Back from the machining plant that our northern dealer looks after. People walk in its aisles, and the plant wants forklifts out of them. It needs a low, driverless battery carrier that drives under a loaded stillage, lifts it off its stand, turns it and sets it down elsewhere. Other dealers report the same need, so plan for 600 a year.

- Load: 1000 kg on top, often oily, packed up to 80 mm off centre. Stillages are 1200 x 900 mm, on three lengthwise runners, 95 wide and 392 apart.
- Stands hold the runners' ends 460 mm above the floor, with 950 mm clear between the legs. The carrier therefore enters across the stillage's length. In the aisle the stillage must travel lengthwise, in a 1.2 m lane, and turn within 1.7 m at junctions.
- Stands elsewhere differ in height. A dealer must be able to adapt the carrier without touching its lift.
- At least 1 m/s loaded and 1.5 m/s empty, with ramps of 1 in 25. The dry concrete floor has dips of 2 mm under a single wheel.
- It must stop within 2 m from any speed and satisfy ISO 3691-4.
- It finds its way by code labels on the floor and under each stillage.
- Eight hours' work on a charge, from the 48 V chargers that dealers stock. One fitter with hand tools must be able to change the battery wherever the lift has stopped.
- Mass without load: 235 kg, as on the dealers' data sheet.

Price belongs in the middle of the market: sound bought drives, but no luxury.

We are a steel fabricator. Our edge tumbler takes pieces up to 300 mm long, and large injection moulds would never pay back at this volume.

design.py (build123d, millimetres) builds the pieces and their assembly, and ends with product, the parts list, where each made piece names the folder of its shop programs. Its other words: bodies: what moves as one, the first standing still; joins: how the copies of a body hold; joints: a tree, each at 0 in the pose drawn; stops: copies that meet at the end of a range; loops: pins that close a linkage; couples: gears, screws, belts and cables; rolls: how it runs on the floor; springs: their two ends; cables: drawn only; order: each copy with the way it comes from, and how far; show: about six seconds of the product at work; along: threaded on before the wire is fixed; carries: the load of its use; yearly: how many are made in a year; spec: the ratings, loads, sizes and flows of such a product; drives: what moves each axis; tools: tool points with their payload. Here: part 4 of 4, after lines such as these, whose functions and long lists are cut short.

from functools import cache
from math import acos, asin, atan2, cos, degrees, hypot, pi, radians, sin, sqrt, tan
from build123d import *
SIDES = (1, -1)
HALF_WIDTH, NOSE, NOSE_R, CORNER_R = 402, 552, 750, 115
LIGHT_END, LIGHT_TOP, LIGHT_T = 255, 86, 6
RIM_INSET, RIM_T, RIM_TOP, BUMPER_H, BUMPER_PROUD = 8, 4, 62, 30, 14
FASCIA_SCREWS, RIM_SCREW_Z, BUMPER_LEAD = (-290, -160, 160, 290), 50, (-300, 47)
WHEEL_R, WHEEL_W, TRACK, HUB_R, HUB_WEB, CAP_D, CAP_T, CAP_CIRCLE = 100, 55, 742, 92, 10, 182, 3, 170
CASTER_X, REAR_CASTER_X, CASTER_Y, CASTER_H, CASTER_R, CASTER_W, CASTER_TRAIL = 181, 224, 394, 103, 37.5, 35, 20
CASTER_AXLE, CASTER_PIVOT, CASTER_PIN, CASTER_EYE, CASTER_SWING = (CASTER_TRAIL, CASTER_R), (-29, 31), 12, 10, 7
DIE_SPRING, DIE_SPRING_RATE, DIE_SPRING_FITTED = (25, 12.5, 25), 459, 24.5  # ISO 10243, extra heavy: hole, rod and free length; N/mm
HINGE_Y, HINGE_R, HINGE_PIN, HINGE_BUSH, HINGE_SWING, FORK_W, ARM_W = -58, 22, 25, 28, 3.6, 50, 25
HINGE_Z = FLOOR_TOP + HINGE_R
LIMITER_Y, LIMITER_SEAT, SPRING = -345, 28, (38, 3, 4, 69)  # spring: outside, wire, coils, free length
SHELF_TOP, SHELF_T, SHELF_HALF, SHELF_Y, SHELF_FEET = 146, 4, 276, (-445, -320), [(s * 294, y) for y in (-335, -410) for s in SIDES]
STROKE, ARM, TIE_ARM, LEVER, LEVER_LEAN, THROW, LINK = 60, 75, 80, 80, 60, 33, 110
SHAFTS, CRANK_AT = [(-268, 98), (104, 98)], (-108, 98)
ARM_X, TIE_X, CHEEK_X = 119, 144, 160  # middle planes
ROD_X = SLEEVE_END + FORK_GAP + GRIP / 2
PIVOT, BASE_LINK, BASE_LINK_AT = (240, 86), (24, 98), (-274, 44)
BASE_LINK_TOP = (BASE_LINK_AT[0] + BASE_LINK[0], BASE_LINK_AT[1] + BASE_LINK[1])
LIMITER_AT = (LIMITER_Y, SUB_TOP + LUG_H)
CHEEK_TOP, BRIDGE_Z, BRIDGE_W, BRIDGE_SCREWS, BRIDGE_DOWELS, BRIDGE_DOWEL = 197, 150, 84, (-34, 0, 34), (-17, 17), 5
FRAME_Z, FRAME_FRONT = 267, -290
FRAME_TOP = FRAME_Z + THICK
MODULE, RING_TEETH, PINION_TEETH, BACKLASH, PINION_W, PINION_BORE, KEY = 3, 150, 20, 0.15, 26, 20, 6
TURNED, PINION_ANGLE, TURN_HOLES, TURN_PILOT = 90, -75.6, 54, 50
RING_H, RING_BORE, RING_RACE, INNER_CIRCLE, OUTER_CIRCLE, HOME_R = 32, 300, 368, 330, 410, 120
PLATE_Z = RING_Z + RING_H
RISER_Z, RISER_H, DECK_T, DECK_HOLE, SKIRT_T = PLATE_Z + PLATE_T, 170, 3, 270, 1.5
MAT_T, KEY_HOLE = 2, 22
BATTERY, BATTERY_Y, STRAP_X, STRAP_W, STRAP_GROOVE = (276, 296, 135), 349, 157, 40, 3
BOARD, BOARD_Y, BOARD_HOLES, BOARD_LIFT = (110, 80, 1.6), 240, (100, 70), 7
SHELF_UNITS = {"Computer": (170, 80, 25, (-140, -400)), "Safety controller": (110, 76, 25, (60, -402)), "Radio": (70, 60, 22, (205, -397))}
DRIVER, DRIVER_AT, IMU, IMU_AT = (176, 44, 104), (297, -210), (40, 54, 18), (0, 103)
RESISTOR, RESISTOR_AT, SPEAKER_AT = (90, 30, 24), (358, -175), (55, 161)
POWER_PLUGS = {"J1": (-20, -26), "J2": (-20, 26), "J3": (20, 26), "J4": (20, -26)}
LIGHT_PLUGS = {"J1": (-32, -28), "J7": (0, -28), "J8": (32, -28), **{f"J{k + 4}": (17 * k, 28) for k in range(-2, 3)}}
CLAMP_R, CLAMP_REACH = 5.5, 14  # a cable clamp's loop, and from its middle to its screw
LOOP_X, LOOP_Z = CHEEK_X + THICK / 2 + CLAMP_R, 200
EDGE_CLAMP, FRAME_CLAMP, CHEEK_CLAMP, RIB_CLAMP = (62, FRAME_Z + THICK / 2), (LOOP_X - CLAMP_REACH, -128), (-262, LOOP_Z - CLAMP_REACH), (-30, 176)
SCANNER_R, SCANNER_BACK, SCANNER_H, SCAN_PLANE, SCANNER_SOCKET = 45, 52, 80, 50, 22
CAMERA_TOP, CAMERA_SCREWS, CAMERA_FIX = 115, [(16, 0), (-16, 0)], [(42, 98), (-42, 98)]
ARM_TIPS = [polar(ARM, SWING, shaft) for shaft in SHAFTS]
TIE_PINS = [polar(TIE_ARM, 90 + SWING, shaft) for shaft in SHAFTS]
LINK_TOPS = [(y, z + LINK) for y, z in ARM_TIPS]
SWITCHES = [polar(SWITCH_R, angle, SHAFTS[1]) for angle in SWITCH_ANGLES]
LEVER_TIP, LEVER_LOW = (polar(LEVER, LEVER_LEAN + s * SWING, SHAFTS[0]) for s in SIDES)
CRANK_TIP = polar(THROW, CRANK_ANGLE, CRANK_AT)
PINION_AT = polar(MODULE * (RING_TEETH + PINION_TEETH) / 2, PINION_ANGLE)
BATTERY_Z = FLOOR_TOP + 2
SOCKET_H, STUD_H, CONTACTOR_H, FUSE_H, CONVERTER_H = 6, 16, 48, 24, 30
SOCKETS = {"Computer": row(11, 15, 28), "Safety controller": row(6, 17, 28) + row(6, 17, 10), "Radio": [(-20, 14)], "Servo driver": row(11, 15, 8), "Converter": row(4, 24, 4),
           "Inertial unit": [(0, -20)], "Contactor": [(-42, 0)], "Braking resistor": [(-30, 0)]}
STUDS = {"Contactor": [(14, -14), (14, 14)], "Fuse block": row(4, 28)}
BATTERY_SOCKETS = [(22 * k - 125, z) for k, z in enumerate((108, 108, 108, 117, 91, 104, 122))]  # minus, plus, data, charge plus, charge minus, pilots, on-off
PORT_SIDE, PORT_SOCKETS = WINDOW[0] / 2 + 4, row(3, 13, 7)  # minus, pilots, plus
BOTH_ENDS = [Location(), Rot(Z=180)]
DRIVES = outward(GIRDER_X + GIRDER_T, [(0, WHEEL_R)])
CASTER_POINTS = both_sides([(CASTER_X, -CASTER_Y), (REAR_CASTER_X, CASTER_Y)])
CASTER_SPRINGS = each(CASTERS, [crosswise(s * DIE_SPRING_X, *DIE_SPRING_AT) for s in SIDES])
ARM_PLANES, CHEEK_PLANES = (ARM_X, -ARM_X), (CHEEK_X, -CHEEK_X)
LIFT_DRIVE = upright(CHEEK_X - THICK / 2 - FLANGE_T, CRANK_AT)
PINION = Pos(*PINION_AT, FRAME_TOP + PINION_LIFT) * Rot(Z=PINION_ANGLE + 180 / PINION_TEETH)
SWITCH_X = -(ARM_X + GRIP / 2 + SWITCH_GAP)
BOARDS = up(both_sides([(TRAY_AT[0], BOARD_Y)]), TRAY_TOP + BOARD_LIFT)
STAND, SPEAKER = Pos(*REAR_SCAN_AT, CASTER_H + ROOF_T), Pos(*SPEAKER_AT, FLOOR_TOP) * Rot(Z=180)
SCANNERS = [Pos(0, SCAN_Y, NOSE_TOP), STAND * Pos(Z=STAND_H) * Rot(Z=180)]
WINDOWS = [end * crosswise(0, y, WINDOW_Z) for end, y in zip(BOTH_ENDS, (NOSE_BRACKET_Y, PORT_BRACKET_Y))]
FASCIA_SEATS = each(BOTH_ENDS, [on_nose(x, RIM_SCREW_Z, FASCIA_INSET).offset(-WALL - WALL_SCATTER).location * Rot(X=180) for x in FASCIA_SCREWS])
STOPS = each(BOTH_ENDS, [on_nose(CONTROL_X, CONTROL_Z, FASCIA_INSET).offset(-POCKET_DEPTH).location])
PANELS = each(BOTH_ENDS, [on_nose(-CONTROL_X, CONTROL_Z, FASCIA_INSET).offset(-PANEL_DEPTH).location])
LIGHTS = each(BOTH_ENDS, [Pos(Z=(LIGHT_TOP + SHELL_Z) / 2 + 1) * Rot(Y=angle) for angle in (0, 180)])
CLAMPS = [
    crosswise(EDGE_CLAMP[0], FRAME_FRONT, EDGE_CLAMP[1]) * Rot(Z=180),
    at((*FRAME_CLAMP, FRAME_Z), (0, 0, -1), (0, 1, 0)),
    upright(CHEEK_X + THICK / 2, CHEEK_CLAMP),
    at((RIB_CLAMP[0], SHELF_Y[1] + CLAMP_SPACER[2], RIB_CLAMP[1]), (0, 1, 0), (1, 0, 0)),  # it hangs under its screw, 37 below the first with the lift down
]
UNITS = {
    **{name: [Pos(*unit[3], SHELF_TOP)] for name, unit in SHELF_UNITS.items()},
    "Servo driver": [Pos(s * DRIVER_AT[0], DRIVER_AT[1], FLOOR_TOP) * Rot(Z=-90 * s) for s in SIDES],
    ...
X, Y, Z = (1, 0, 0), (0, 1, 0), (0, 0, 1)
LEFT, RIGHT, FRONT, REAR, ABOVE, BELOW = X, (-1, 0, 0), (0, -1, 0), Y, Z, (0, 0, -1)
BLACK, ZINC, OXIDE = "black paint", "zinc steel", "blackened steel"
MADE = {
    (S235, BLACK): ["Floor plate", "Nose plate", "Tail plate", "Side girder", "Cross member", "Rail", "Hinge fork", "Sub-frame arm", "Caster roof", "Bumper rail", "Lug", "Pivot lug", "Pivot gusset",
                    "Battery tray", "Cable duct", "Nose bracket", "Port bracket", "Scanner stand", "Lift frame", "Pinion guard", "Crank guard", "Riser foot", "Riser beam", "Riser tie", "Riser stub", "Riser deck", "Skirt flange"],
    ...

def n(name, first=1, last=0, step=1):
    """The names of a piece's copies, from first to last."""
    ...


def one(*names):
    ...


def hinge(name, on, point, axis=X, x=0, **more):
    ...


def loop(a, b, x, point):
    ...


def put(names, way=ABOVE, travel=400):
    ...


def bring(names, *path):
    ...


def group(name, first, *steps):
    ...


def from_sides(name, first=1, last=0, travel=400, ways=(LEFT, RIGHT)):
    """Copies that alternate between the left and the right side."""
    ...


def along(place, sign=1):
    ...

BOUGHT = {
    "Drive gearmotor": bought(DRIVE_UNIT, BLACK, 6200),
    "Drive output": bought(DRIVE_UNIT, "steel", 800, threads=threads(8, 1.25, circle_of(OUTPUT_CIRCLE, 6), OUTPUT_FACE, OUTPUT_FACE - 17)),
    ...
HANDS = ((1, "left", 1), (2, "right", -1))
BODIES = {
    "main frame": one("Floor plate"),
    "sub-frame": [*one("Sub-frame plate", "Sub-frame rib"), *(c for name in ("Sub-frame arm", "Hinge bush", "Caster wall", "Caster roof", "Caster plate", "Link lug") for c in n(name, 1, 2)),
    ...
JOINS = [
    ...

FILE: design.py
    ["Button panel-1", "Tail fascia-1", "snap"],
    ["Stillage-1", "Deck mat-1", "rests"],
]

LINK_XS = [x for _ in SHAFTS for x in ARM_PLANES]
JOINTS = [
    *(hinge(f"{hand} wheel", "main frame", (0, WHEEL_R), x=s * TRACK / 2) for _, hand, s in HANDS),
    {**hinge("frame hinge", "main frame", (HINGE_Y, HINGE_Z), range=[-HINGE_SWING, HINGE_SWING]), "moves": "sub-frame"},
    hinge("limiter", "sub-frame", LIMITER_AT),
    *(hinge(f"caster swivel {k}", "sub-frame" if y < 0 else "main frame", (y, CASTER_H - 20), Z, x) for k, (x, y) in enumerate(CASTER_POINTS, 1)),
    *(hinge(f"caster arm {k}", f"caster swivel {k}", (y + CASTER_PIVOT[0], CASTER_PIVOT[1]), x=x, range=[0, CASTER_SWING]) for k, (x, y) in enumerate(CASTER_POINTS, 1)),
    *(hinge(f"caster wheel {k}", f"caster arm {k}", (y + CASTER_TRAIL, CASTER_R), x=x) for k, (x, y) in enumerate(CASTER_POINTS, 1)),
    hinge("lift base", "main frame", PIVOT),
    *(hinge(f"{hand} base link", "sub-frame", BASE_LINK_AT, x=s * CHEEK_X) for _, hand, s in HANDS),
    {"name": "lift", "type": "slide", "on": "lift base", "moves": "lift frame", "at": [0, 0, BRIDGE_Z], "axis": Z, "range": [-STROKE, 0]},
    hinge("front shaft", "lift base", SHAFTS[0]),
    hinge("rear shaft", "lift base", SHAFTS[1]),
    hinge("crank", "lift base", CRANK_AT, x=CHEEK_X),
    hinge("drive rod", "crank", CRANK_TIP, x=ROD_X),
    *(hinge(f"{hand} tie rod", "front shaft", TIE_PINS[0], x=s * TIE_X) for _, hand, s in HANDS),
    *(hinge(f"lift link {k + 1}", ("front shaft", "rear shaft")[k // 2], ARM_TIPS[k // 2], x=x) for k, x in enumerate(LINK_XS)),
    hinge("turntable", "lift frame", (0, PLATE_Z - RING_H / 2), Z),
    hinge("pinion", "lift frame", (PINION_AT[1], FRAME_Z), Z, PINION_AT[0]),
]

LOOPS = [
    *(loop(f"{hand} base link", "lift base", s * CHEEK_X, BASE_LINK_TOP) for _, hand, s in HANDS),
    {**loop("limiter", "main frame", 0, (LIMITER_Y, SHELF_TOP - SHELF_T / 2)), "type": "slot", "along": Z},
    loop("drive rod", "front shaft", ROD_X, LEVER_TIP),
    *(loop(f"{hand} tie rod", "rear shaft", s * TIE_X, TIE_PINS[1]) for _, hand, s in HANDS),
    *(loop(f"lift link {k + 1}", "lift frame", x, LINK_TOPS[k // 2]) for k, x in enumerate(LINK_XS)),
]


def shaft_stack(k, name):
    """A cross shaft with its bell cranks, sleeves and two links; k is 0 at the front and 1 at the rear."""
    return group(
        f"{name} stack", one(name), put(n("Shaft spacer", k + 1), LEFT), put(n("Bell crank", 4 * k + 1), LEFT), put(n("Bell crank", 4 * k + 4), RIGHT), *from_sides("Fork spacer", 2 * k + 1),
        *from_sides("Bell crank", 4 * k + 2), *from_sides("Journal sleeve", 2 * k + 1), *(put([f"@link {2 * k + j}"]) for j in (1, 2)),
        *from_sides("Link pin", 2 * k + 1, travel=60, ways=(RIGHT, LEFT)), put(n("Clip", 2 * k + 1, 2 * k + 2)))


def body_end(k, fascia, panel_name, bracket, unit, way):
    """What stands on the nose plate (k is 1) or on the tail plate (2)."""
    return [
        group(f"fascia {k}", one(fascia), put(one(panel_name), along(PANELS[k - 1])), put(n("Stop collar", k), along(STOPS[k - 1])),
              put(n("Stop button", k), along(STOPS[k - 1])), put(n("Panel nut", k), along(STOPS[k - 1], -1))),
        put([f"@fascia {k}"]), *(put(n(name, 4 * k - 3 + j), along(FASCIA_SEATS[4 * k - 4 + j]), 20) for j in range(4) for name in ("Fascia washer", "Fascia screw")),
        group(f"nose {k}", one(bracket), put(one(unit), way), put(n("Sensor screw", 2 * k - 1, 2 * k), along(WINDOWS[k - 1], -1))),
        put([f"@nose {k}"]), put(n("Bracket screw", 2 * k - 1, 2 * k)), put(n("Nose post", 2 * k - 1, 2 * k)), put(n("Nose screw", 2 * k - 1, 2 * k), BELOW),
    ]


ORDER = [
    # weldments
    {"put": one("Floor plate")}, put(one("Cross member")), put(n("Hinge fork", 1, 2)), put(n("Pivot lug", 1, 4)), put(n("Rail", 1, 2)), put(n("Pivot gusset", 1, 2)), put(n("Side girder", 1, 2)),
    put(one("Battery tray")), put(n("Caster wall", 3, 4)), put(n("Caster roof", 3, 4)), put(one("Nose plate")), put(["Bumper rail-1"]),
    group("sub-frame", one("Sub-frame plate"), put(n("Lug", 1, 2)), put(n("Link lug", 1, 2)), put(n("Sub-frame arm", 1, 2)), put(n("Caster wall", 1, 2)), put(one("Sub-frame rib")), put(n("Caster roof", 1, 2)),
          *from_sides("Hinge bush"), *from_sides("Pin bush", 11, travel=60, ways=(RIGHT, LEFT)),
          group("limiter", one("Limiter post"), put(["Pin bush-15"], LEFT)), put(["@limiter"]), put(["Link pin-15"], RIGHT, 50), put(["Clip-15"]), put(one("Limiter spring"))),
    # chassis
    put(one("Scanner stand")), put(n("Stand screw", 1, 2)), put(n("Scanner", 1, 2)), put(n("Scanner screw", 1, 8)), *body_end(1, "Fascia", "Display", "Nose bracket", "Front camera", FRONT),
    group("floor camera", one("Camera bracket"), put(one("Floor camera"), BELOW), put(n("Sensor screw", 5, 6))), put(["@floor camera"]), put(n("Bracket screw", 5, 6), FRONT, 200),
    put(["@sub-frame"]), put(n("Thrust washer", 1, 2)), *from_sides("Hinge pin", travel=100, ways=(RIGHT, LEFT)), put(n("Keeper", 1, 2)), *from_sides("Keeper screw", 1, 4),
    *(put([f"Caster plate-{k}", f"Caster fork-{k}", f"Caster arm-{k}", *n("Caster spring", 2 * k - 1, 2 * k), f"Caster wheel-{k}"], BELOW) for k in range(1, 5)), put(n("Caster screw", 1, 16), BELOW),
    *(step for k, way in ((1, LEFT), (2, RIGHT)) for step in (
        put([f"Drive gearmotor-{k}", f"Drive output-{k}"], way), put(n("Drive dowel", 2 * k - 1, 2 * k), way), put(n("Drive screw", 4 * k - 3, 4 * k), way),
        group(f"wheel {k}", n("Wheel hub", k), put(n("Tread", k), way)), put([f"@wheel {k}"], way),
        put(n("Wheel screw", 6 * k - 5, 6 * k), way), put(n("Wheel arch", k)), put(n("Arch screw", k + 1), way), put(n("Wheel cap", k), way), put(n("Cap screw", 4 * k - 3, 4 * k), way))),
    put(one("Camera plate"), BELOW), put(n("Camera plate screw", 1, 4), BELOW), put([*one("Inertial unit", "Speaker"), *n("Servo driver", 1, 2), *n("Braking resistor", 1, 2)]), put(n("Unit screw", 1, 12)),
    # the lift, on a bench
    *(group(f"link {k}", n("Lift link", k), put(n("Pin bush", k, 8, 4), LEFT)) for k in range(1, 5)),
    *(group(f"tie rod {k}", n("Tie rod", k), put(n("Tie bush", k, 4, 2), way)) for k, way in ((1, RIGHT), (2, LEFT))),
    *(group(f"base link {k}", n("Base link", 2 * k - 1), put(n("Link dowel", k), LEFT), put(n("Base link", 2 * k), LEFT)) for k in (1, 2)),
    *(group(f"guide {k}", n("Guide bush", k), put(n("Guide liner", k))) for k in (1, 2)),
    group("drive rod", one("Drive rod"), put(["Crank bush-1", "Pin bush-16"], LEFT)), group("crank", one("Crank"), put(one("Crank pin"), RIGHT)),
    shaft_stack(0, "Front shaft"), shaft_stack(1, "Rear shaft"),
    group("left cheek", ["Lift cheek-1"], put(n("Pin bush", 9, 13, 4), RIGHT), put(["@base link 1"], BELOW), put(["Link pin-9"], RIGHT), put(["Clip-9"]), put(n("Shaft bush", 1, 3, 2), RIGHT),
          put(one("Lift gearmotor", "Lift output"), RIGHT), put(n("Lift drive screw", 1, 3), RIGHT), put(one("Cheek stay"), RIGHT), put(["Stay screw-1"], LEFT),
          put(["@crank"], LEFT), put(n("Crank dowel", 1, 2), LEFT), put(n("Crank screw", 1, 5), LEFT), put(["Cable clamp-3"], LEFT), put(["Clamp screw-3"], LEFT)),
    group("right cheek", ["Lift cheek-2"], put(n("Pin bush", 10, 14, 4), LEFT), put(["@base link 2"], BELOW), put(["Link pin-10"], LEFT), put(["Clip-10"]), put(n("Shaft bush", 2, 4, 2), LEFT),
          put(n("Proximity switch", 1, 2), RIGHT), put(n("Switch nut", 1, 2), RIGHT), put(n("Switch nut", 3, 4), LEFT)),
    group("lift frame", one("Lift frame"), put(n("Lug", 3, 10), BELOW), put(one("Pinion guard")), put(n("Guide post", 1, 2), BELOW), put(n("Post screw", 1, 2)),
          put(one("Turn gearmotor", "Turn output"), BELOW), put(n("Turn drive screw", 1, 4)), put(one("Key"), along(PINION * Rot(Y=90)), 8), put(one("Pinion")), put(["Centre washer-2"]), put(["Centre screw-2"]),
          put(one("Motor shield", "Load camera")), put(n("Frame screw", 1, 4)), put(["Proximity switch-3"]), put(["Switch nut-5"]),
          *(put(n(name, k), way) for k, way in ((1, FRONT), (2, BELOW)) for name in ("Cable clamp", "Clamp screw"))),
    group("lift", ["@Front shaft stack"], put(["@tie rod 1"], LEFT), put(["@tie rod 2"], RIGHT), *from_sides("Tie pin"), put(["@Rear shaft stack"], REAR), *from_sides("Tie pin", 3), put(n("Clip", 17, 20)),
          put(["@left cheek"], LEFT, 500), put(["@right cheek"], RIGHT), put(one("Guide bridge"), BELOW), *from_sides("Bridge dowel", 1, 4), *from_sides("Bridge screw", 1, 6),
          put(one("Drive brace"), BELOW), *from_sides("Brace screw", 1, 4), put(["Stay screw-2"], RIGHT), put(["@guide 1"]), put(["@guide 2"]), put(n("Guide screw", 1, 8)), put(n("Rest pad", 1, 4)),
          *(put([name], LEFT) for name in ("Fork spacer-5", "Drive lever-1", "Fork spacer-6", "@drive rod", "Drive lever-2", "Link pin-16", "Centre washer-1", "Centre screw-1")), put(["Clip-16"]),
          *from_sides("End washer", 1, 4), *from_sides("End screw", 1, 4), put(one("Crank guard"), LEFT), put(n("Hood screw", 1, 2), LEFT),
          put(["@lift frame"]), *from_sides("Link pin", 5, 8), put(n("Clip", 5, 8), BELOW, 25), put(n("Stop buffer", 1, 2), BELOW), put(n("Buffer washer", 1, 2), BELOW), put(n("End screw", 5, 6), BELOW)),
    # it hangs from a hoist while the pivot's pins go in from outside, and then swings down onto the link lugs
    put(["@lift"]), *from_sides("Link pin", 13), *from_sides("Link pin", 11, travel=100, ways=(RIGHT, LEFT)), put(n("Clip", 13, 14), ABOVE, 100), put(n("Clip", 11, 12), BELOW),
    # electrics
    group("shelf", one("Shelf"), put(one("Shelf rib")), *(put([name], REAR) for name in ("Clamp spacer-1", "Cable clamp-4", "Spacer screw-1"))),
    put(["@shelf"]), put(n("Shelf screw", 1, 4)), put(one("Retainer")), put(one("Retainer screw")), put(one(*SHELF_UNITS)), put(n("Unit screw", 13, 18)),
    *(step for k, units in ((1, [*n("Converter", 1, 2), "Light board-1"]), (2, one("Contactor", "Fuse block", "Power board"))) for step in (
        group(f"tray {k}", n("Tray", k), put(n("Standoff", 4 * k - 3, 4 * k), BELOW), put(units), put([*n("Board screw", 4 * k - 3, 4 * k), *n("Unit screw", 4 * k + 15, 4 * k + 18)])), put([f"@tray {k}"]))),
    put(n("Tray screw", 1, 4)), put(n("Duct spacer", 1, 2)), put(n("Cable duct", 1, 2)), put(n("Duct screw", 1, 4)),
    # the battery slides in from behind, as it does when it is changed, and the tail closes its bay
    put(one("Battery"), REAR), bring(one("Battery strap"), (0, 0, 10), (0, 400, 0)), put(n("Strap screw", 1, 2)),
    group("tail", one("Tail plate"), put(["Bumper rail-2"]), *body_end(2, "Tail fascia", "Button panel", "Port bracket", "Charging port", REAR)),
    put(["@tail"], REAR, 600), put(n("Tail washer", 1, 4)), put(n("Tail screw", 1, 4)), put(["Arch screw-1"], LEFT), put(["Arch screw-4"], RIGHT),
    # skin
    *from_sides("Sill"), *from_sides("Sill", 3, ways=(RIGHT, LEFT)), *from_sides("Grommet", travel=12, ways=(RIGHT, LEFT)), put(n("Shell post", 1, 8)), put(n("Floor screw", 1, 8), BELOW),
    *(group(f"light {k}", n("Light diffuser", k), put(n("LED strip", k))) for k in range(1, 5)),
    *(step for k, way in ((1, FRONT), (2, REAR)) for step in (
        put(n("Bumper", k), way), group(f"shell {k}", n("Shell", k), put([f"@light {2 * k - 1}"], BELOW), put([f"@light {2 * k}"], BELOW)), put([f"@shell {k}"], way, 600))),
    put([*n("Shell screw", 1, 2), *n("Shell peg", 1, 2)]), put([*n("Short spacer", 1, 2), *n("Long spacer", 1, 2)]),
    put(one("Front cover")), put(n("Front cover screw", 1, 4)), put(one("Rear cover")), put(n("Rear cover screw", 1, 6)),
    # turntable, riser and load
    put(one("Inner race", "Outer race")), put(n("Ring dowel", 1, 2)), put(n("Inner race screw", 1, 12)),
    group("plate", one("Lift plate"), put(n("Riser nut", 1, 8), BELOW), put(n("Dowel", 1, 2)), put(one("Gear guard", "Home target"), BELOW), put(n("Guard screw", 1, 6), BELOW)), put(["@plate"]), put(n("Plate screw", 1, 12)),
    group("riser", one("Riser deck"), put(n("Riser beam", 1, 2), BELOW), put(n("Riser tie", 1, 4), BELOW), put(n("Riser stub", 1, 14), BELOW), put(n("Riser foot", 1, 2), BELOW),
          *(put(n(name, k), BELOW) for name in ("Riser skirt", "Skirt flange") for k in (1, 2)), put(one("Deck mat"))),
    put(["@riser"]), put(n("Riser bolt", 1, 8)),
    put(one("Stillage")),
]


# ---------------------------------------------------------------- cables but for the loops in the lift's gap

RED, DARK = "red rubber", "black rubber"
MAIN_PLUS, MAIN_MINUS, PLUS, MINUS, THIN_PLUS, THIN_MINUS = ((d, finish) for d in (8, 6, 3) for finish in (RED, DARK))  # 16, 10 and 1.5 mm2
MOTOR, SMALL_MOTOR, PAIR, SIGNAL, SENSOR = (10, DARK), (8, DARK), (5, DARK), (4, "grey rubber"), (4, "yellow rubber")
HEIGHTS = {**{name: unit[2] for name, unit in SHELF_UNITS.items()}, "Servo driver": DRIVER[2], "Converter": CONVERTER_H, "Inertial unit": IMU[2], "Contactor": 8, "Braking resistor": RESISTOR[2]}


def spot(place, *point):
    return (place * Pos(*point)).position


def socket(name, k=0, copy=0):
    return spot(UNITS[name][copy], *SOCKETS[name][k], HEIGHTS[name] + SOCKET_H)


def stud(name, k, height):
    return spot(UNITS[name][0], *STUDS[name][k], height + STUD_H - 4)


def stretch(d, body, start, moves, end=None):
    """Straight runs with rounded corners: "z190" runs to that height, and a bare letter runs until it is level with the end."""
    points = [Vector(start)]
    for move in moves.split():
        point, axis = list(points[-1]), "xyz".index(move[0])
        point[axis] = float(move[1:]) if move[1:] else list(end)[axis]
        points.append(Vector(point))
    ways = [(b - a).normalized() for a, b in zip(points, points[1:])]
    marks = [(points[0], ways[0])]
    for corner, before, after in zip(points[1:], ways, ways[1:]):
        marks += [(corner - before * 3.5 * d, before), (corner + after * 3.5 * d, after)]
    return [[body, [round(v, 2) for v in point], [round(v) for v in way]] for point, way in (*marks, (points[-1], ways[-1]))]


def cable(kind, start, moves, end, *moving):
    """A cable on the main frame; from each `moving` stretch on another body it hangs free to the next."""
    # Fixed runs are tied to the ducts and through the frame's lashing holes; the ties, plugs and lugs are left out
    d, finish = kind
    return {"d": d, "finish": finish, "through": [mark for run in (*moving, ("main frame", start, moves, end)) for mark in stretch(d, *run)]}


def through_cheek_clamp(side):
    return "lift base", (LOOP_X + 2 * side, CHEEK_CLAMP[0] + 8, LOOP_Z), f"y{CHEEK_CLAMP[0] - 8}"


COMPUTER, SAFETY = ([socket(name, k) for k in range(len(SOCKETS[name]))] for name in ("Computer", "Safety controller"))
LEFT_DRIVER, RIGHT_DRIVER = (sorted((socket("Servo driver", k, copy) for k in range(11)), key=lambda p: p.Y) for copy in (0, 1))
CELLS = [Vector(-BATTERY[0] / 2 - SOCKET_H, BATTERY_Y + y, BATTERY_Z + z) for y, z in BATTERY_SOCKETS]
CONTROL_FUSE, FUSE_IN, FUSE_OUT, GROUND = (stud("Fuse block", k, FUSE_H) for k in range(4))
CONTACTOR_IN, CONTACTOR_OUT = (stud("Contactor", k, CONTACTOR_H) for k in range(2))
LIGHT_BOARD, POWER_BOARD = ({name: spot(board, *p, BOARD[2]) for name, p in plugs.items()} for board, plugs in zip(BOARDS, (LIGHT_PLUGS, POWER_PLUGS)))
WHEEL_MOTORS = [spot(place, 9 * s, 21, -226) for place, s in zip(DRIVES, SIDES)]
PORT = [spot(WINDOWS[1], PORT_SIDE, *point) for point in PORT_SOCKETS]
LEDS = [spot(place, HALF_WIDTH - LIGHT_T - 1, -LIGHT_END - 20, 0) for place in LIGHTS]
BUMPERS = [spot(place, HALF_WIDTH - RIM_INSET, *BUMPER_LEAD) for place in BOTH_ENDS]
SCANNER_LEADS = [spot(place, 0, SCANNER_BACK + SOCKET_H, SCANNER_SOCKET) for place in SCANNERS]
LIFT_SWITCHES = [Vector(SWITCH_X - 45, *point) for point in SWITCHES]
LIFT_MOTOR, TURN_MOTOR = spot(LIFT_DRIVE, 0, 21, -271), Vector(PINION_AT[0] - 118, PINION_AT[1] - 9, FRAME_Z - 70)
CABLES = [
    cable(MAIN_PLUS, CELLS[1], "x y z", FUSE_IN),  # battery to the fuses
    cable(MAIN_MINUS, CELLS[0], "x y z", GROUND),  # battery to minus stud
    cable(MAIN_PLUS, FUSE_OUT, "z165 y z", CONTACTOR_IN),  # main fuse to contactor
    cable(PLUS, CONTACTOR_OUT, "x-205 y70 z40 x205 z115 x280 z180 x235 y x z", LEFT_DRIVER[8]),  # 48 V to the left driver
    cable(MINUS, GROUND, "z145 y50 z90 x230 z x275 z185 x230 y x z", LEFT_DRIVER[7]),
    cable(PLUS, CONTACTOR_OUT, "x-280 y70 z180 x-235 y x z", RIGHT_DRIVER[9]),  # 48 V to the right driver
    cable(MINUS, GROUND, "y70 x z165 y z", RIGHT_DRIVER[10]),
    cable(PAIR, LEFT_DRIVER[3], "z160 x y z", socket("Braking resistor", 0, 0)),  # braking resistors
    cable(PAIR, RIGHT_DRIVER[8], "z160 x y z", socket("Braking resistor", 0, 1)),
    cable(PLUS, PORT[2], "x-170 y x", CELLS[3]),  # charging port
    cable(MINUS, PORT[0], "x-170 y x", CELLS[4]),
    cable(SIGNAL, PORT[1], "x-170 y x", CELLS[5]),  # its two pilot contacts
    cable(MOTOR, WHEEL_MOTORS[0], "y48 z50 x190 z195 y x z", LEFT_DRIVER[9]),  # left wheel: phases, brake and encoder
    cable(MOTOR, WHEEL_MOTORS[1], "y50 z39 x201 z195 y x z", LEFT_DRIVER[10]),  # right wheel, likewise
    cable(MOTOR, LIFT_MOTOR - (62, 0, 0), "x z195 y z", RIGHT_DRIVER[7], ("lift base", LIFT_MOTOR, "x-145")),  # lift, likewise
    cable(SMALL_MOTOR, (-170, -326, 193), "x y z", RIGHT_DRIVER[2], ("lift frame", TURN_MOTOR, "y-295.5 x28 z259 x106 z227"),  # turntable, likewise; 220 of it flex between the two clamps
          ("main frame", spot(CLAMPS[3], 10, CLAMP_REACH, CLAMP_R), "x-36"), ("main frame", (-110, -317, 198), "x-115")),
    cable(THIN_PLUS, CONTROL_FUSE, "x y z", POWER_BOARD["J1"] - (2, 0, 0)),  # power board
    cable(THIN_MINUS, GROUND, "y x z", POWER_BOARD["J1"] + (2, 0, 0)),
    cable(PAIR, POWER_BOARD["J2"], "z120 y50 x-235 z80 x z135 y z", socket("Converter", 0, 1)),  # 24 V converter, in
    cable(PAIR, POWER_BOARD["J3"], "z150 y45 z85 x z140 y z", socket("Converter", 0, 0)),  # 12 V converter, in
    cable(PAIR, socket("Converter", 2, 1), "z135 y75 z175 y x z", LEFT_DRIVER[5]),  # 24 V to both drivers, for logic, encoders, switches and brakes
    cable(PAIR, socket("Converter", 1, 1), "z135 x180 z75 y50 x-245 z125 x-285 z175 x-245 y x z", RIGHT_DRIVER[3]),
    cable(PAIR, socket("Converter", 3, 1), "z135 y x z", LIGHT_BOARD["J1"]),  # 24 V to the light board
    cable(PAIR, LIGHT_BOARD["J8"], "z120 y80 x240 z170 y-335 x280 z130 y z200 x z", SAFETY[5]),  # 24 V to the safety controller
    cable(PAIR, socket("Converter", 2, 0), "z155 y-315 x170 z200 x y z", COMPUTER[10]),  # 12 V to the computer
    cable(SIGNAL, POWER_BOARD["J4"], "z145 y75 z175 y-340 x z205 y z", COMPUTER[2]),  # battery voltage
    cable(SIGNAL, LIGHT_BOARD["J7"], "z165 y-320 z205 x y z", COMPUTER[4]),  # serial link for light and sound
    cable(SIGNAL, COMPUTER[5], "z205 y-325 x230 z175 y x z", LEFT_DRIVER[2]),  # CAN 1
    cable(SIGNAL, LEFT_DRIVER[6], "z175 x235 y75 z120 y45 z70 x50 y x z", socket("Inertial unit")),
    cable(SIGNAL, COMPUTER[1], "z195 y-335 z160 x y z", RIGHT_DRIVER[0]),  # CAN 2
    cable(SIGNAL, RIGHT_DRIVER[4], "z175 x-240 y75 z80 x-185 y z x", CELLS[2]),
    cable(SIGNAL, COMPUTER[9], "z205 y-330 x y z", SAFETY[6]),  # safety controller's status
    cable(SIGNAL, COMPUTER[7], "z200 y-330 x y z", socket("Radio")),  # radio
    cable(SIGNAL, spot(WINDOWS[0], 0, 0, -SOCKET_H), "y-465 x-40 z165 y z195 x z", COMPUTER[8]),  # front camera
    cable(SIGNAL, (0, -30, CAMERA_TOP - 14), "y-45 x-30 y45 x-205 z165 y75 x-235 y z200 x z", COMPUTER[3]),  # floor camera
    cable(SIGNAL, (LOOP_X - 4, -310, LOOP_Z), "y-325 x y z", COMPUTER[6], ("lift frame", (0, -36, FRAME_TOP + 12), "y-60 z261.5 x169.5 y-136"), through_cheek_clamp(-1)),  # load camera
    cable(SIGNAL, spot(PANELS[0], 30, 15, -18), "y-460 x-245 z155 y z195 x z", COMPUTER[0]),  # display
    cable(SIGNAL, SAFETY[4], "z205 y-335 z175 x235 y x z", LEFT_DRIVER[1]),  # quick stop, safe torque off, safe speed and brake release
    cable(SIGNAL, SAFETY[0], "z195 x-30 y-335 z165 x y z", RIGHT_DRIVER[1]),
    cable(SIGNAL, SAFETY[1], "z200 x-40 y-335 z170 x-265 y75 z105 x y z", socket("Contactor")),  # both coils and the mirror contact
    cable(SIGNAL, spot(STOPS[0], 0, 11, -24), "z155 x125 y z195 x z", SAFETY[10]),  # stop buttons
    cable(SIGNAL, spot(STOPS[1], 0, 11, -24), "z125 x-300 y310 x-255 z165 y-320 z200 x y z", SAFETY[2]),
    cable(SIGNAL, BUMPERS[0], "x345 y-360 z150 x z195 y z", SAFETY[9]),  # contact edges
    cable(SIGNAL, BUMPERS[1], "x-350 z80 x-320 y80 z165 x-260 y-335 z195 x-35 y x z", SAFETY[7]),
    cable(SIGNAL, SCANNER_LEADS[0], "y-400 z130 x y-315 z195 y z", SAFETY[8]),  # scanners: 24 V, both outputs and the choice of field
    cable(SIGNAL, SCANNER_LEADS[1], "y-320 z205 x y z", SAFETY[11]),
    cable(SIGNAL, spot(PANELS[1], -30, 15, -18), "y450 x310 y308 x230 z165 y-330 z195 x y z", SAFETY[3]),  # reset and brake release
    cable(SIGNAL, spot(PANELS[1], 0, 15, -18), "y450 x170 y510 x-170 z y x", CELLS[6]),  # power button to the battery's BMS
    cable(SENSOR, LIFT_SWITCHES[0] - (30, 0, 0), "x-235 y95 x-275 y60 z180 x-245 y x z", RIGHT_DRIVER[5], ("lift base", LIFT_SWITCHES[0], "x-186")),  # lift up
    cable(SENSOR, (-195, 110, 56), "y70 z105 x-315 z175 x-265 y x z", RIGHT_DRIVER[6], ("lift base", LIFT_SWITCHES[1], "x-196 y128")),  # lift down
    cable(SENSOR, (LOOP_X + 4, -310, LOOP_Z), "y-325 x y z", LEFT_DRIVER[0], ("lift frame", (HOME_R + 4, 0, 261.5), "x173.5 y-136"), through_cheek_clamp(1)),  # turntable's home
    cable(SIGNAL, LIGHT_BOARD["J5"], "z165 x235 y-360 x350 z y x", LEDS[0]),  # corner lights
    cable(SIGNAL, LIGHT_BOARD["J2"], "z110 x255 y75 z170 y-335 x30 z200 x-25 z155 x-280 z x-335 y x", LEDS[1]),
    cable(SIGNAL, LIGHT_BOARD["J3"], "z100 x180 z70 y55 x-180 y310 z110 x-325 z y x", LEDS[2]),
    cable(SIGNAL, LIGHT_BOARD["J4"], "z110 y310 z x325 y x", LEDS[3]),
    cable(SIGNAL, LIGHT_BOARD["J6"], "z110 x320 z80 y70 x185 z35 x85 z80 x z y", spot(SPEAKER, 0, 35, 18)),  # speaker
]

product = {
    "name": "Lifting warehouse robot, 1000 kg, with turntable and riser",
    "yearly": 600,
    "pieces": {
        **{name: {"folder": name.lower().replace(" ", "_").replace("-", "_"), "material": material, "finish": finish} for (material, finish), names in MADE.items() for name in names},
        "Limiter spring": {"folder": "limiter_spring", "material": "spring steel", "finish": OXIDE},
        **BOUGHT,
    },
    "bodies": BODIES,
    "joins": JOINS,
    "joints": JOINTS,
    "loops": LOOPS,
    "stops": [
        # Should a switch fail, the crank runs through dead centre: about 1 into the buffers or the pads
        {"joint": "lift", "at": 0, "between": ["Stop buffer-1", "Guide bush-1"]},
        {"joint": "lift", "at": -STROKE, "between": ["Lift frame-1", "Rest pad-1"]},
        {"joint": "frame hinge", "at": HINGE_SWING, "between": ["Retainer-1", "Shelf-1"]},
        {"joint": "frame hinge", "at": -HINGE_SWING, "between": ["Limiter post-1", "Shelf-1"]},
        *({"joint": f"caster arm {k}", "at": end, "between": [f"Caster arm-{k}", f"Caster fork-{k}"]} for k in range(1, 5) for end in (0, CASTER_SWING)),
    ],
    # The ring's dowels and the turn drive's seat are cut in one set-up, which fixes the mesh
    "couples": [{"follows": "pinion", "drive": "turntable", "ratio": -RING_TEETH / PINION_TEETH, "between": ["Pinion-1", "Outer race-1"]}],
    "springs": [
        {"copy": "Limiter spring-1", "from": ["limiter", [0, LIMITER_Y, LIMITER_AT[1] + LIMITER_SEAT]], "to": ["main frame", [0, LIMITER_Y, SHELF_TOP - SHELF_T]]},
        *({"copy": f"Caster spring-{k + 1}", "from": [f"caster arm {k // 2 + 1}", spot(place, 0, 0, 0)], "to": [f"caster swivel {k // 2 + 1}", spot(place, 0, 0, DIE_SPRING_FITTED)]} for k, place in enumerate(CASTER_SPRINGS)),
    ],
    "rolls": {"along": FRONT, "wheels": [*([f"{hand} wheel", f"Tread-{k}"] for k, hand, _ in HANDS), *([f"caster wheel {k}", f"Caster wheel-{k}"] for k in range(1, 5))]},
    "drives": [
        # 2.4 Nm x 20 x 0.9, up to 1.57 m/s. Loaded it runs 1.2 m/s; its 1.8 m/s when empty are 3430 rpm at a tenth of that torque
        *({"joint": f"{hand} wheel", "by": [f"Drive gearmotor-{k}", f"Drive output-{k}"], "rated": 43, "peak": 110, "speed": 1030, "brake": True} for k, hand, _ in HANDS),
        # The gearmotor turns the crank with 2.4 Nm x 200 x 0.85; it is rated here by its force on the lift at mid-stroke
        {"joint": "lift", "by": one("Lift gearmotor", "Lift output"), "rated": 12500, "peak": 20000, "speed": 20, "brake": True},
        # 1.27 Nm x 300 x 0.66
        {"joint": "turntable", "by": one("Turn gearmotor", "Turn output"), "rated": 250, "peak": 500, "speed": 45, "brake": True},
    ],
    "tools": [{"on": "Riser deck-1", "at": [0, 0, RISER_Z + RISER_H + MAT_T], "payload_kg": 1000}],
    "carries": [{"on": ["Riser deck-1"], "newtons": 9810}],
    # Rails: 48 V from the battery, whose BMS the power button wakes. The drives get it through the slow 80 A main fuse and the contactor: 70 A at peak torque and 1.2 m/s.
    # The precharge relay fills the drivers through 22 ohm, with 2.4 A at most, for 0.5 s before the contactor closes. Each driver's chopper burns what the battery cannot take.
    # The power board gets 48 V through the 10 A control fuse, ahead of the contactor, and fuses the converters with 4 A and 2 A: 24 V 6 A and 12 V 6 A. 5 V 1.5 A from the computer's ports.
    # Charge: 40 A from the port into the BMS, whose relay and 50 A fuse connect the poles while the pilot lead reports the dock.
    # Left driver: both wheels, each with 20 A and 51 A at peak of its axis's 60, and the turntable's home switch. Right driver: lift, turntable and the lift's two switches.
    # Both have 24 V of their own, 1.3 A each, so that encoders, switches and brake outputs stay alive in a stop. The encoders place lift and turntable; the switches check them.
    # One hybrid cable to each motor carries its phases (2.5 mm2 for 20 A and peaks of 2 s; 1 mm2 for the turntable's 10 A), its brake's 24 V and its encoder.
    # Safety controller, 24 V: both stop buttons, both contact edges, both scanners and the button panel. Every stop is of category 1 (IEC 60204-1): after 0.1 s the motors brake at 1.2 m/s2,
    # and at rest it closes the brakes and drops both safe-torque-off inputs, and for a stop button the contactor too. If the watched ramp fails, the spring brakes grip within 0.25 s.
    # The motors brake with 80 Nm a wheel at most, as the spring brakes do: 1600 N, which slow 1270 kg by 0.75 m/s2 down a 3 degree ramp.
    # Slope and braking together then tilt the load with 1.26 m/s2, or 1.55 with gear loss and drag; all axles stay down to 2.7 with the load centred, and to 1.75 with it 100 forward.
    # The longest stops are 1.27 m from 1.2 m/s, loaded, down the ramp on the spring brakes (1.75 m if they have lost a fifth), and 1.53 m from 1.8 m/s, empty.
    # The speed monitor picks the field: 2 m beyond the load, which overhangs the bumper by 51, or 0.35 m beyond it up to 0.3 m/s, for a stop of 0.17 m. Each is 150 wider than the load on both sides.
    # Backward the robot runs at 0.3 m/s behind the rear scanner's field. Only to meet the charger, empty and at 0.06 m/s, is that field off: the edge then stops it in 7.5 of its 10 mm.
    # The release button opens the wheel brakes with torque off, to push the robot away.
    # Computer, 12 V: three cameras, display, radio and light board; CAN 1 to the left driver and the inertial unit, CAN 2 to the right driver and the battery.
    # Light board, 24 V: four corner lights and the speaker. No cable crosses the turntable, so it turns without end.
    "cables": CABLES,
    "order": ORDER,
    "show": [
        {"light": True, "seconds": 0.3},
        {"move": {"roll": 700, "frame hinge": 0}, "seconds": 1.5},
        {"move": {"turntable": -TURNED}, "seconds": 2},
        {"move": {"lift": -STROKE, "frame hinge": 0}, "seconds": 3},
        {"move": {"lift": 0, "turntable": 0, "roll": 0, "frame hinge": 0}, "seconds": 3},
    ],
    "spec": {"grams": 235000, "volts": 48, "run_hours": 8},
}
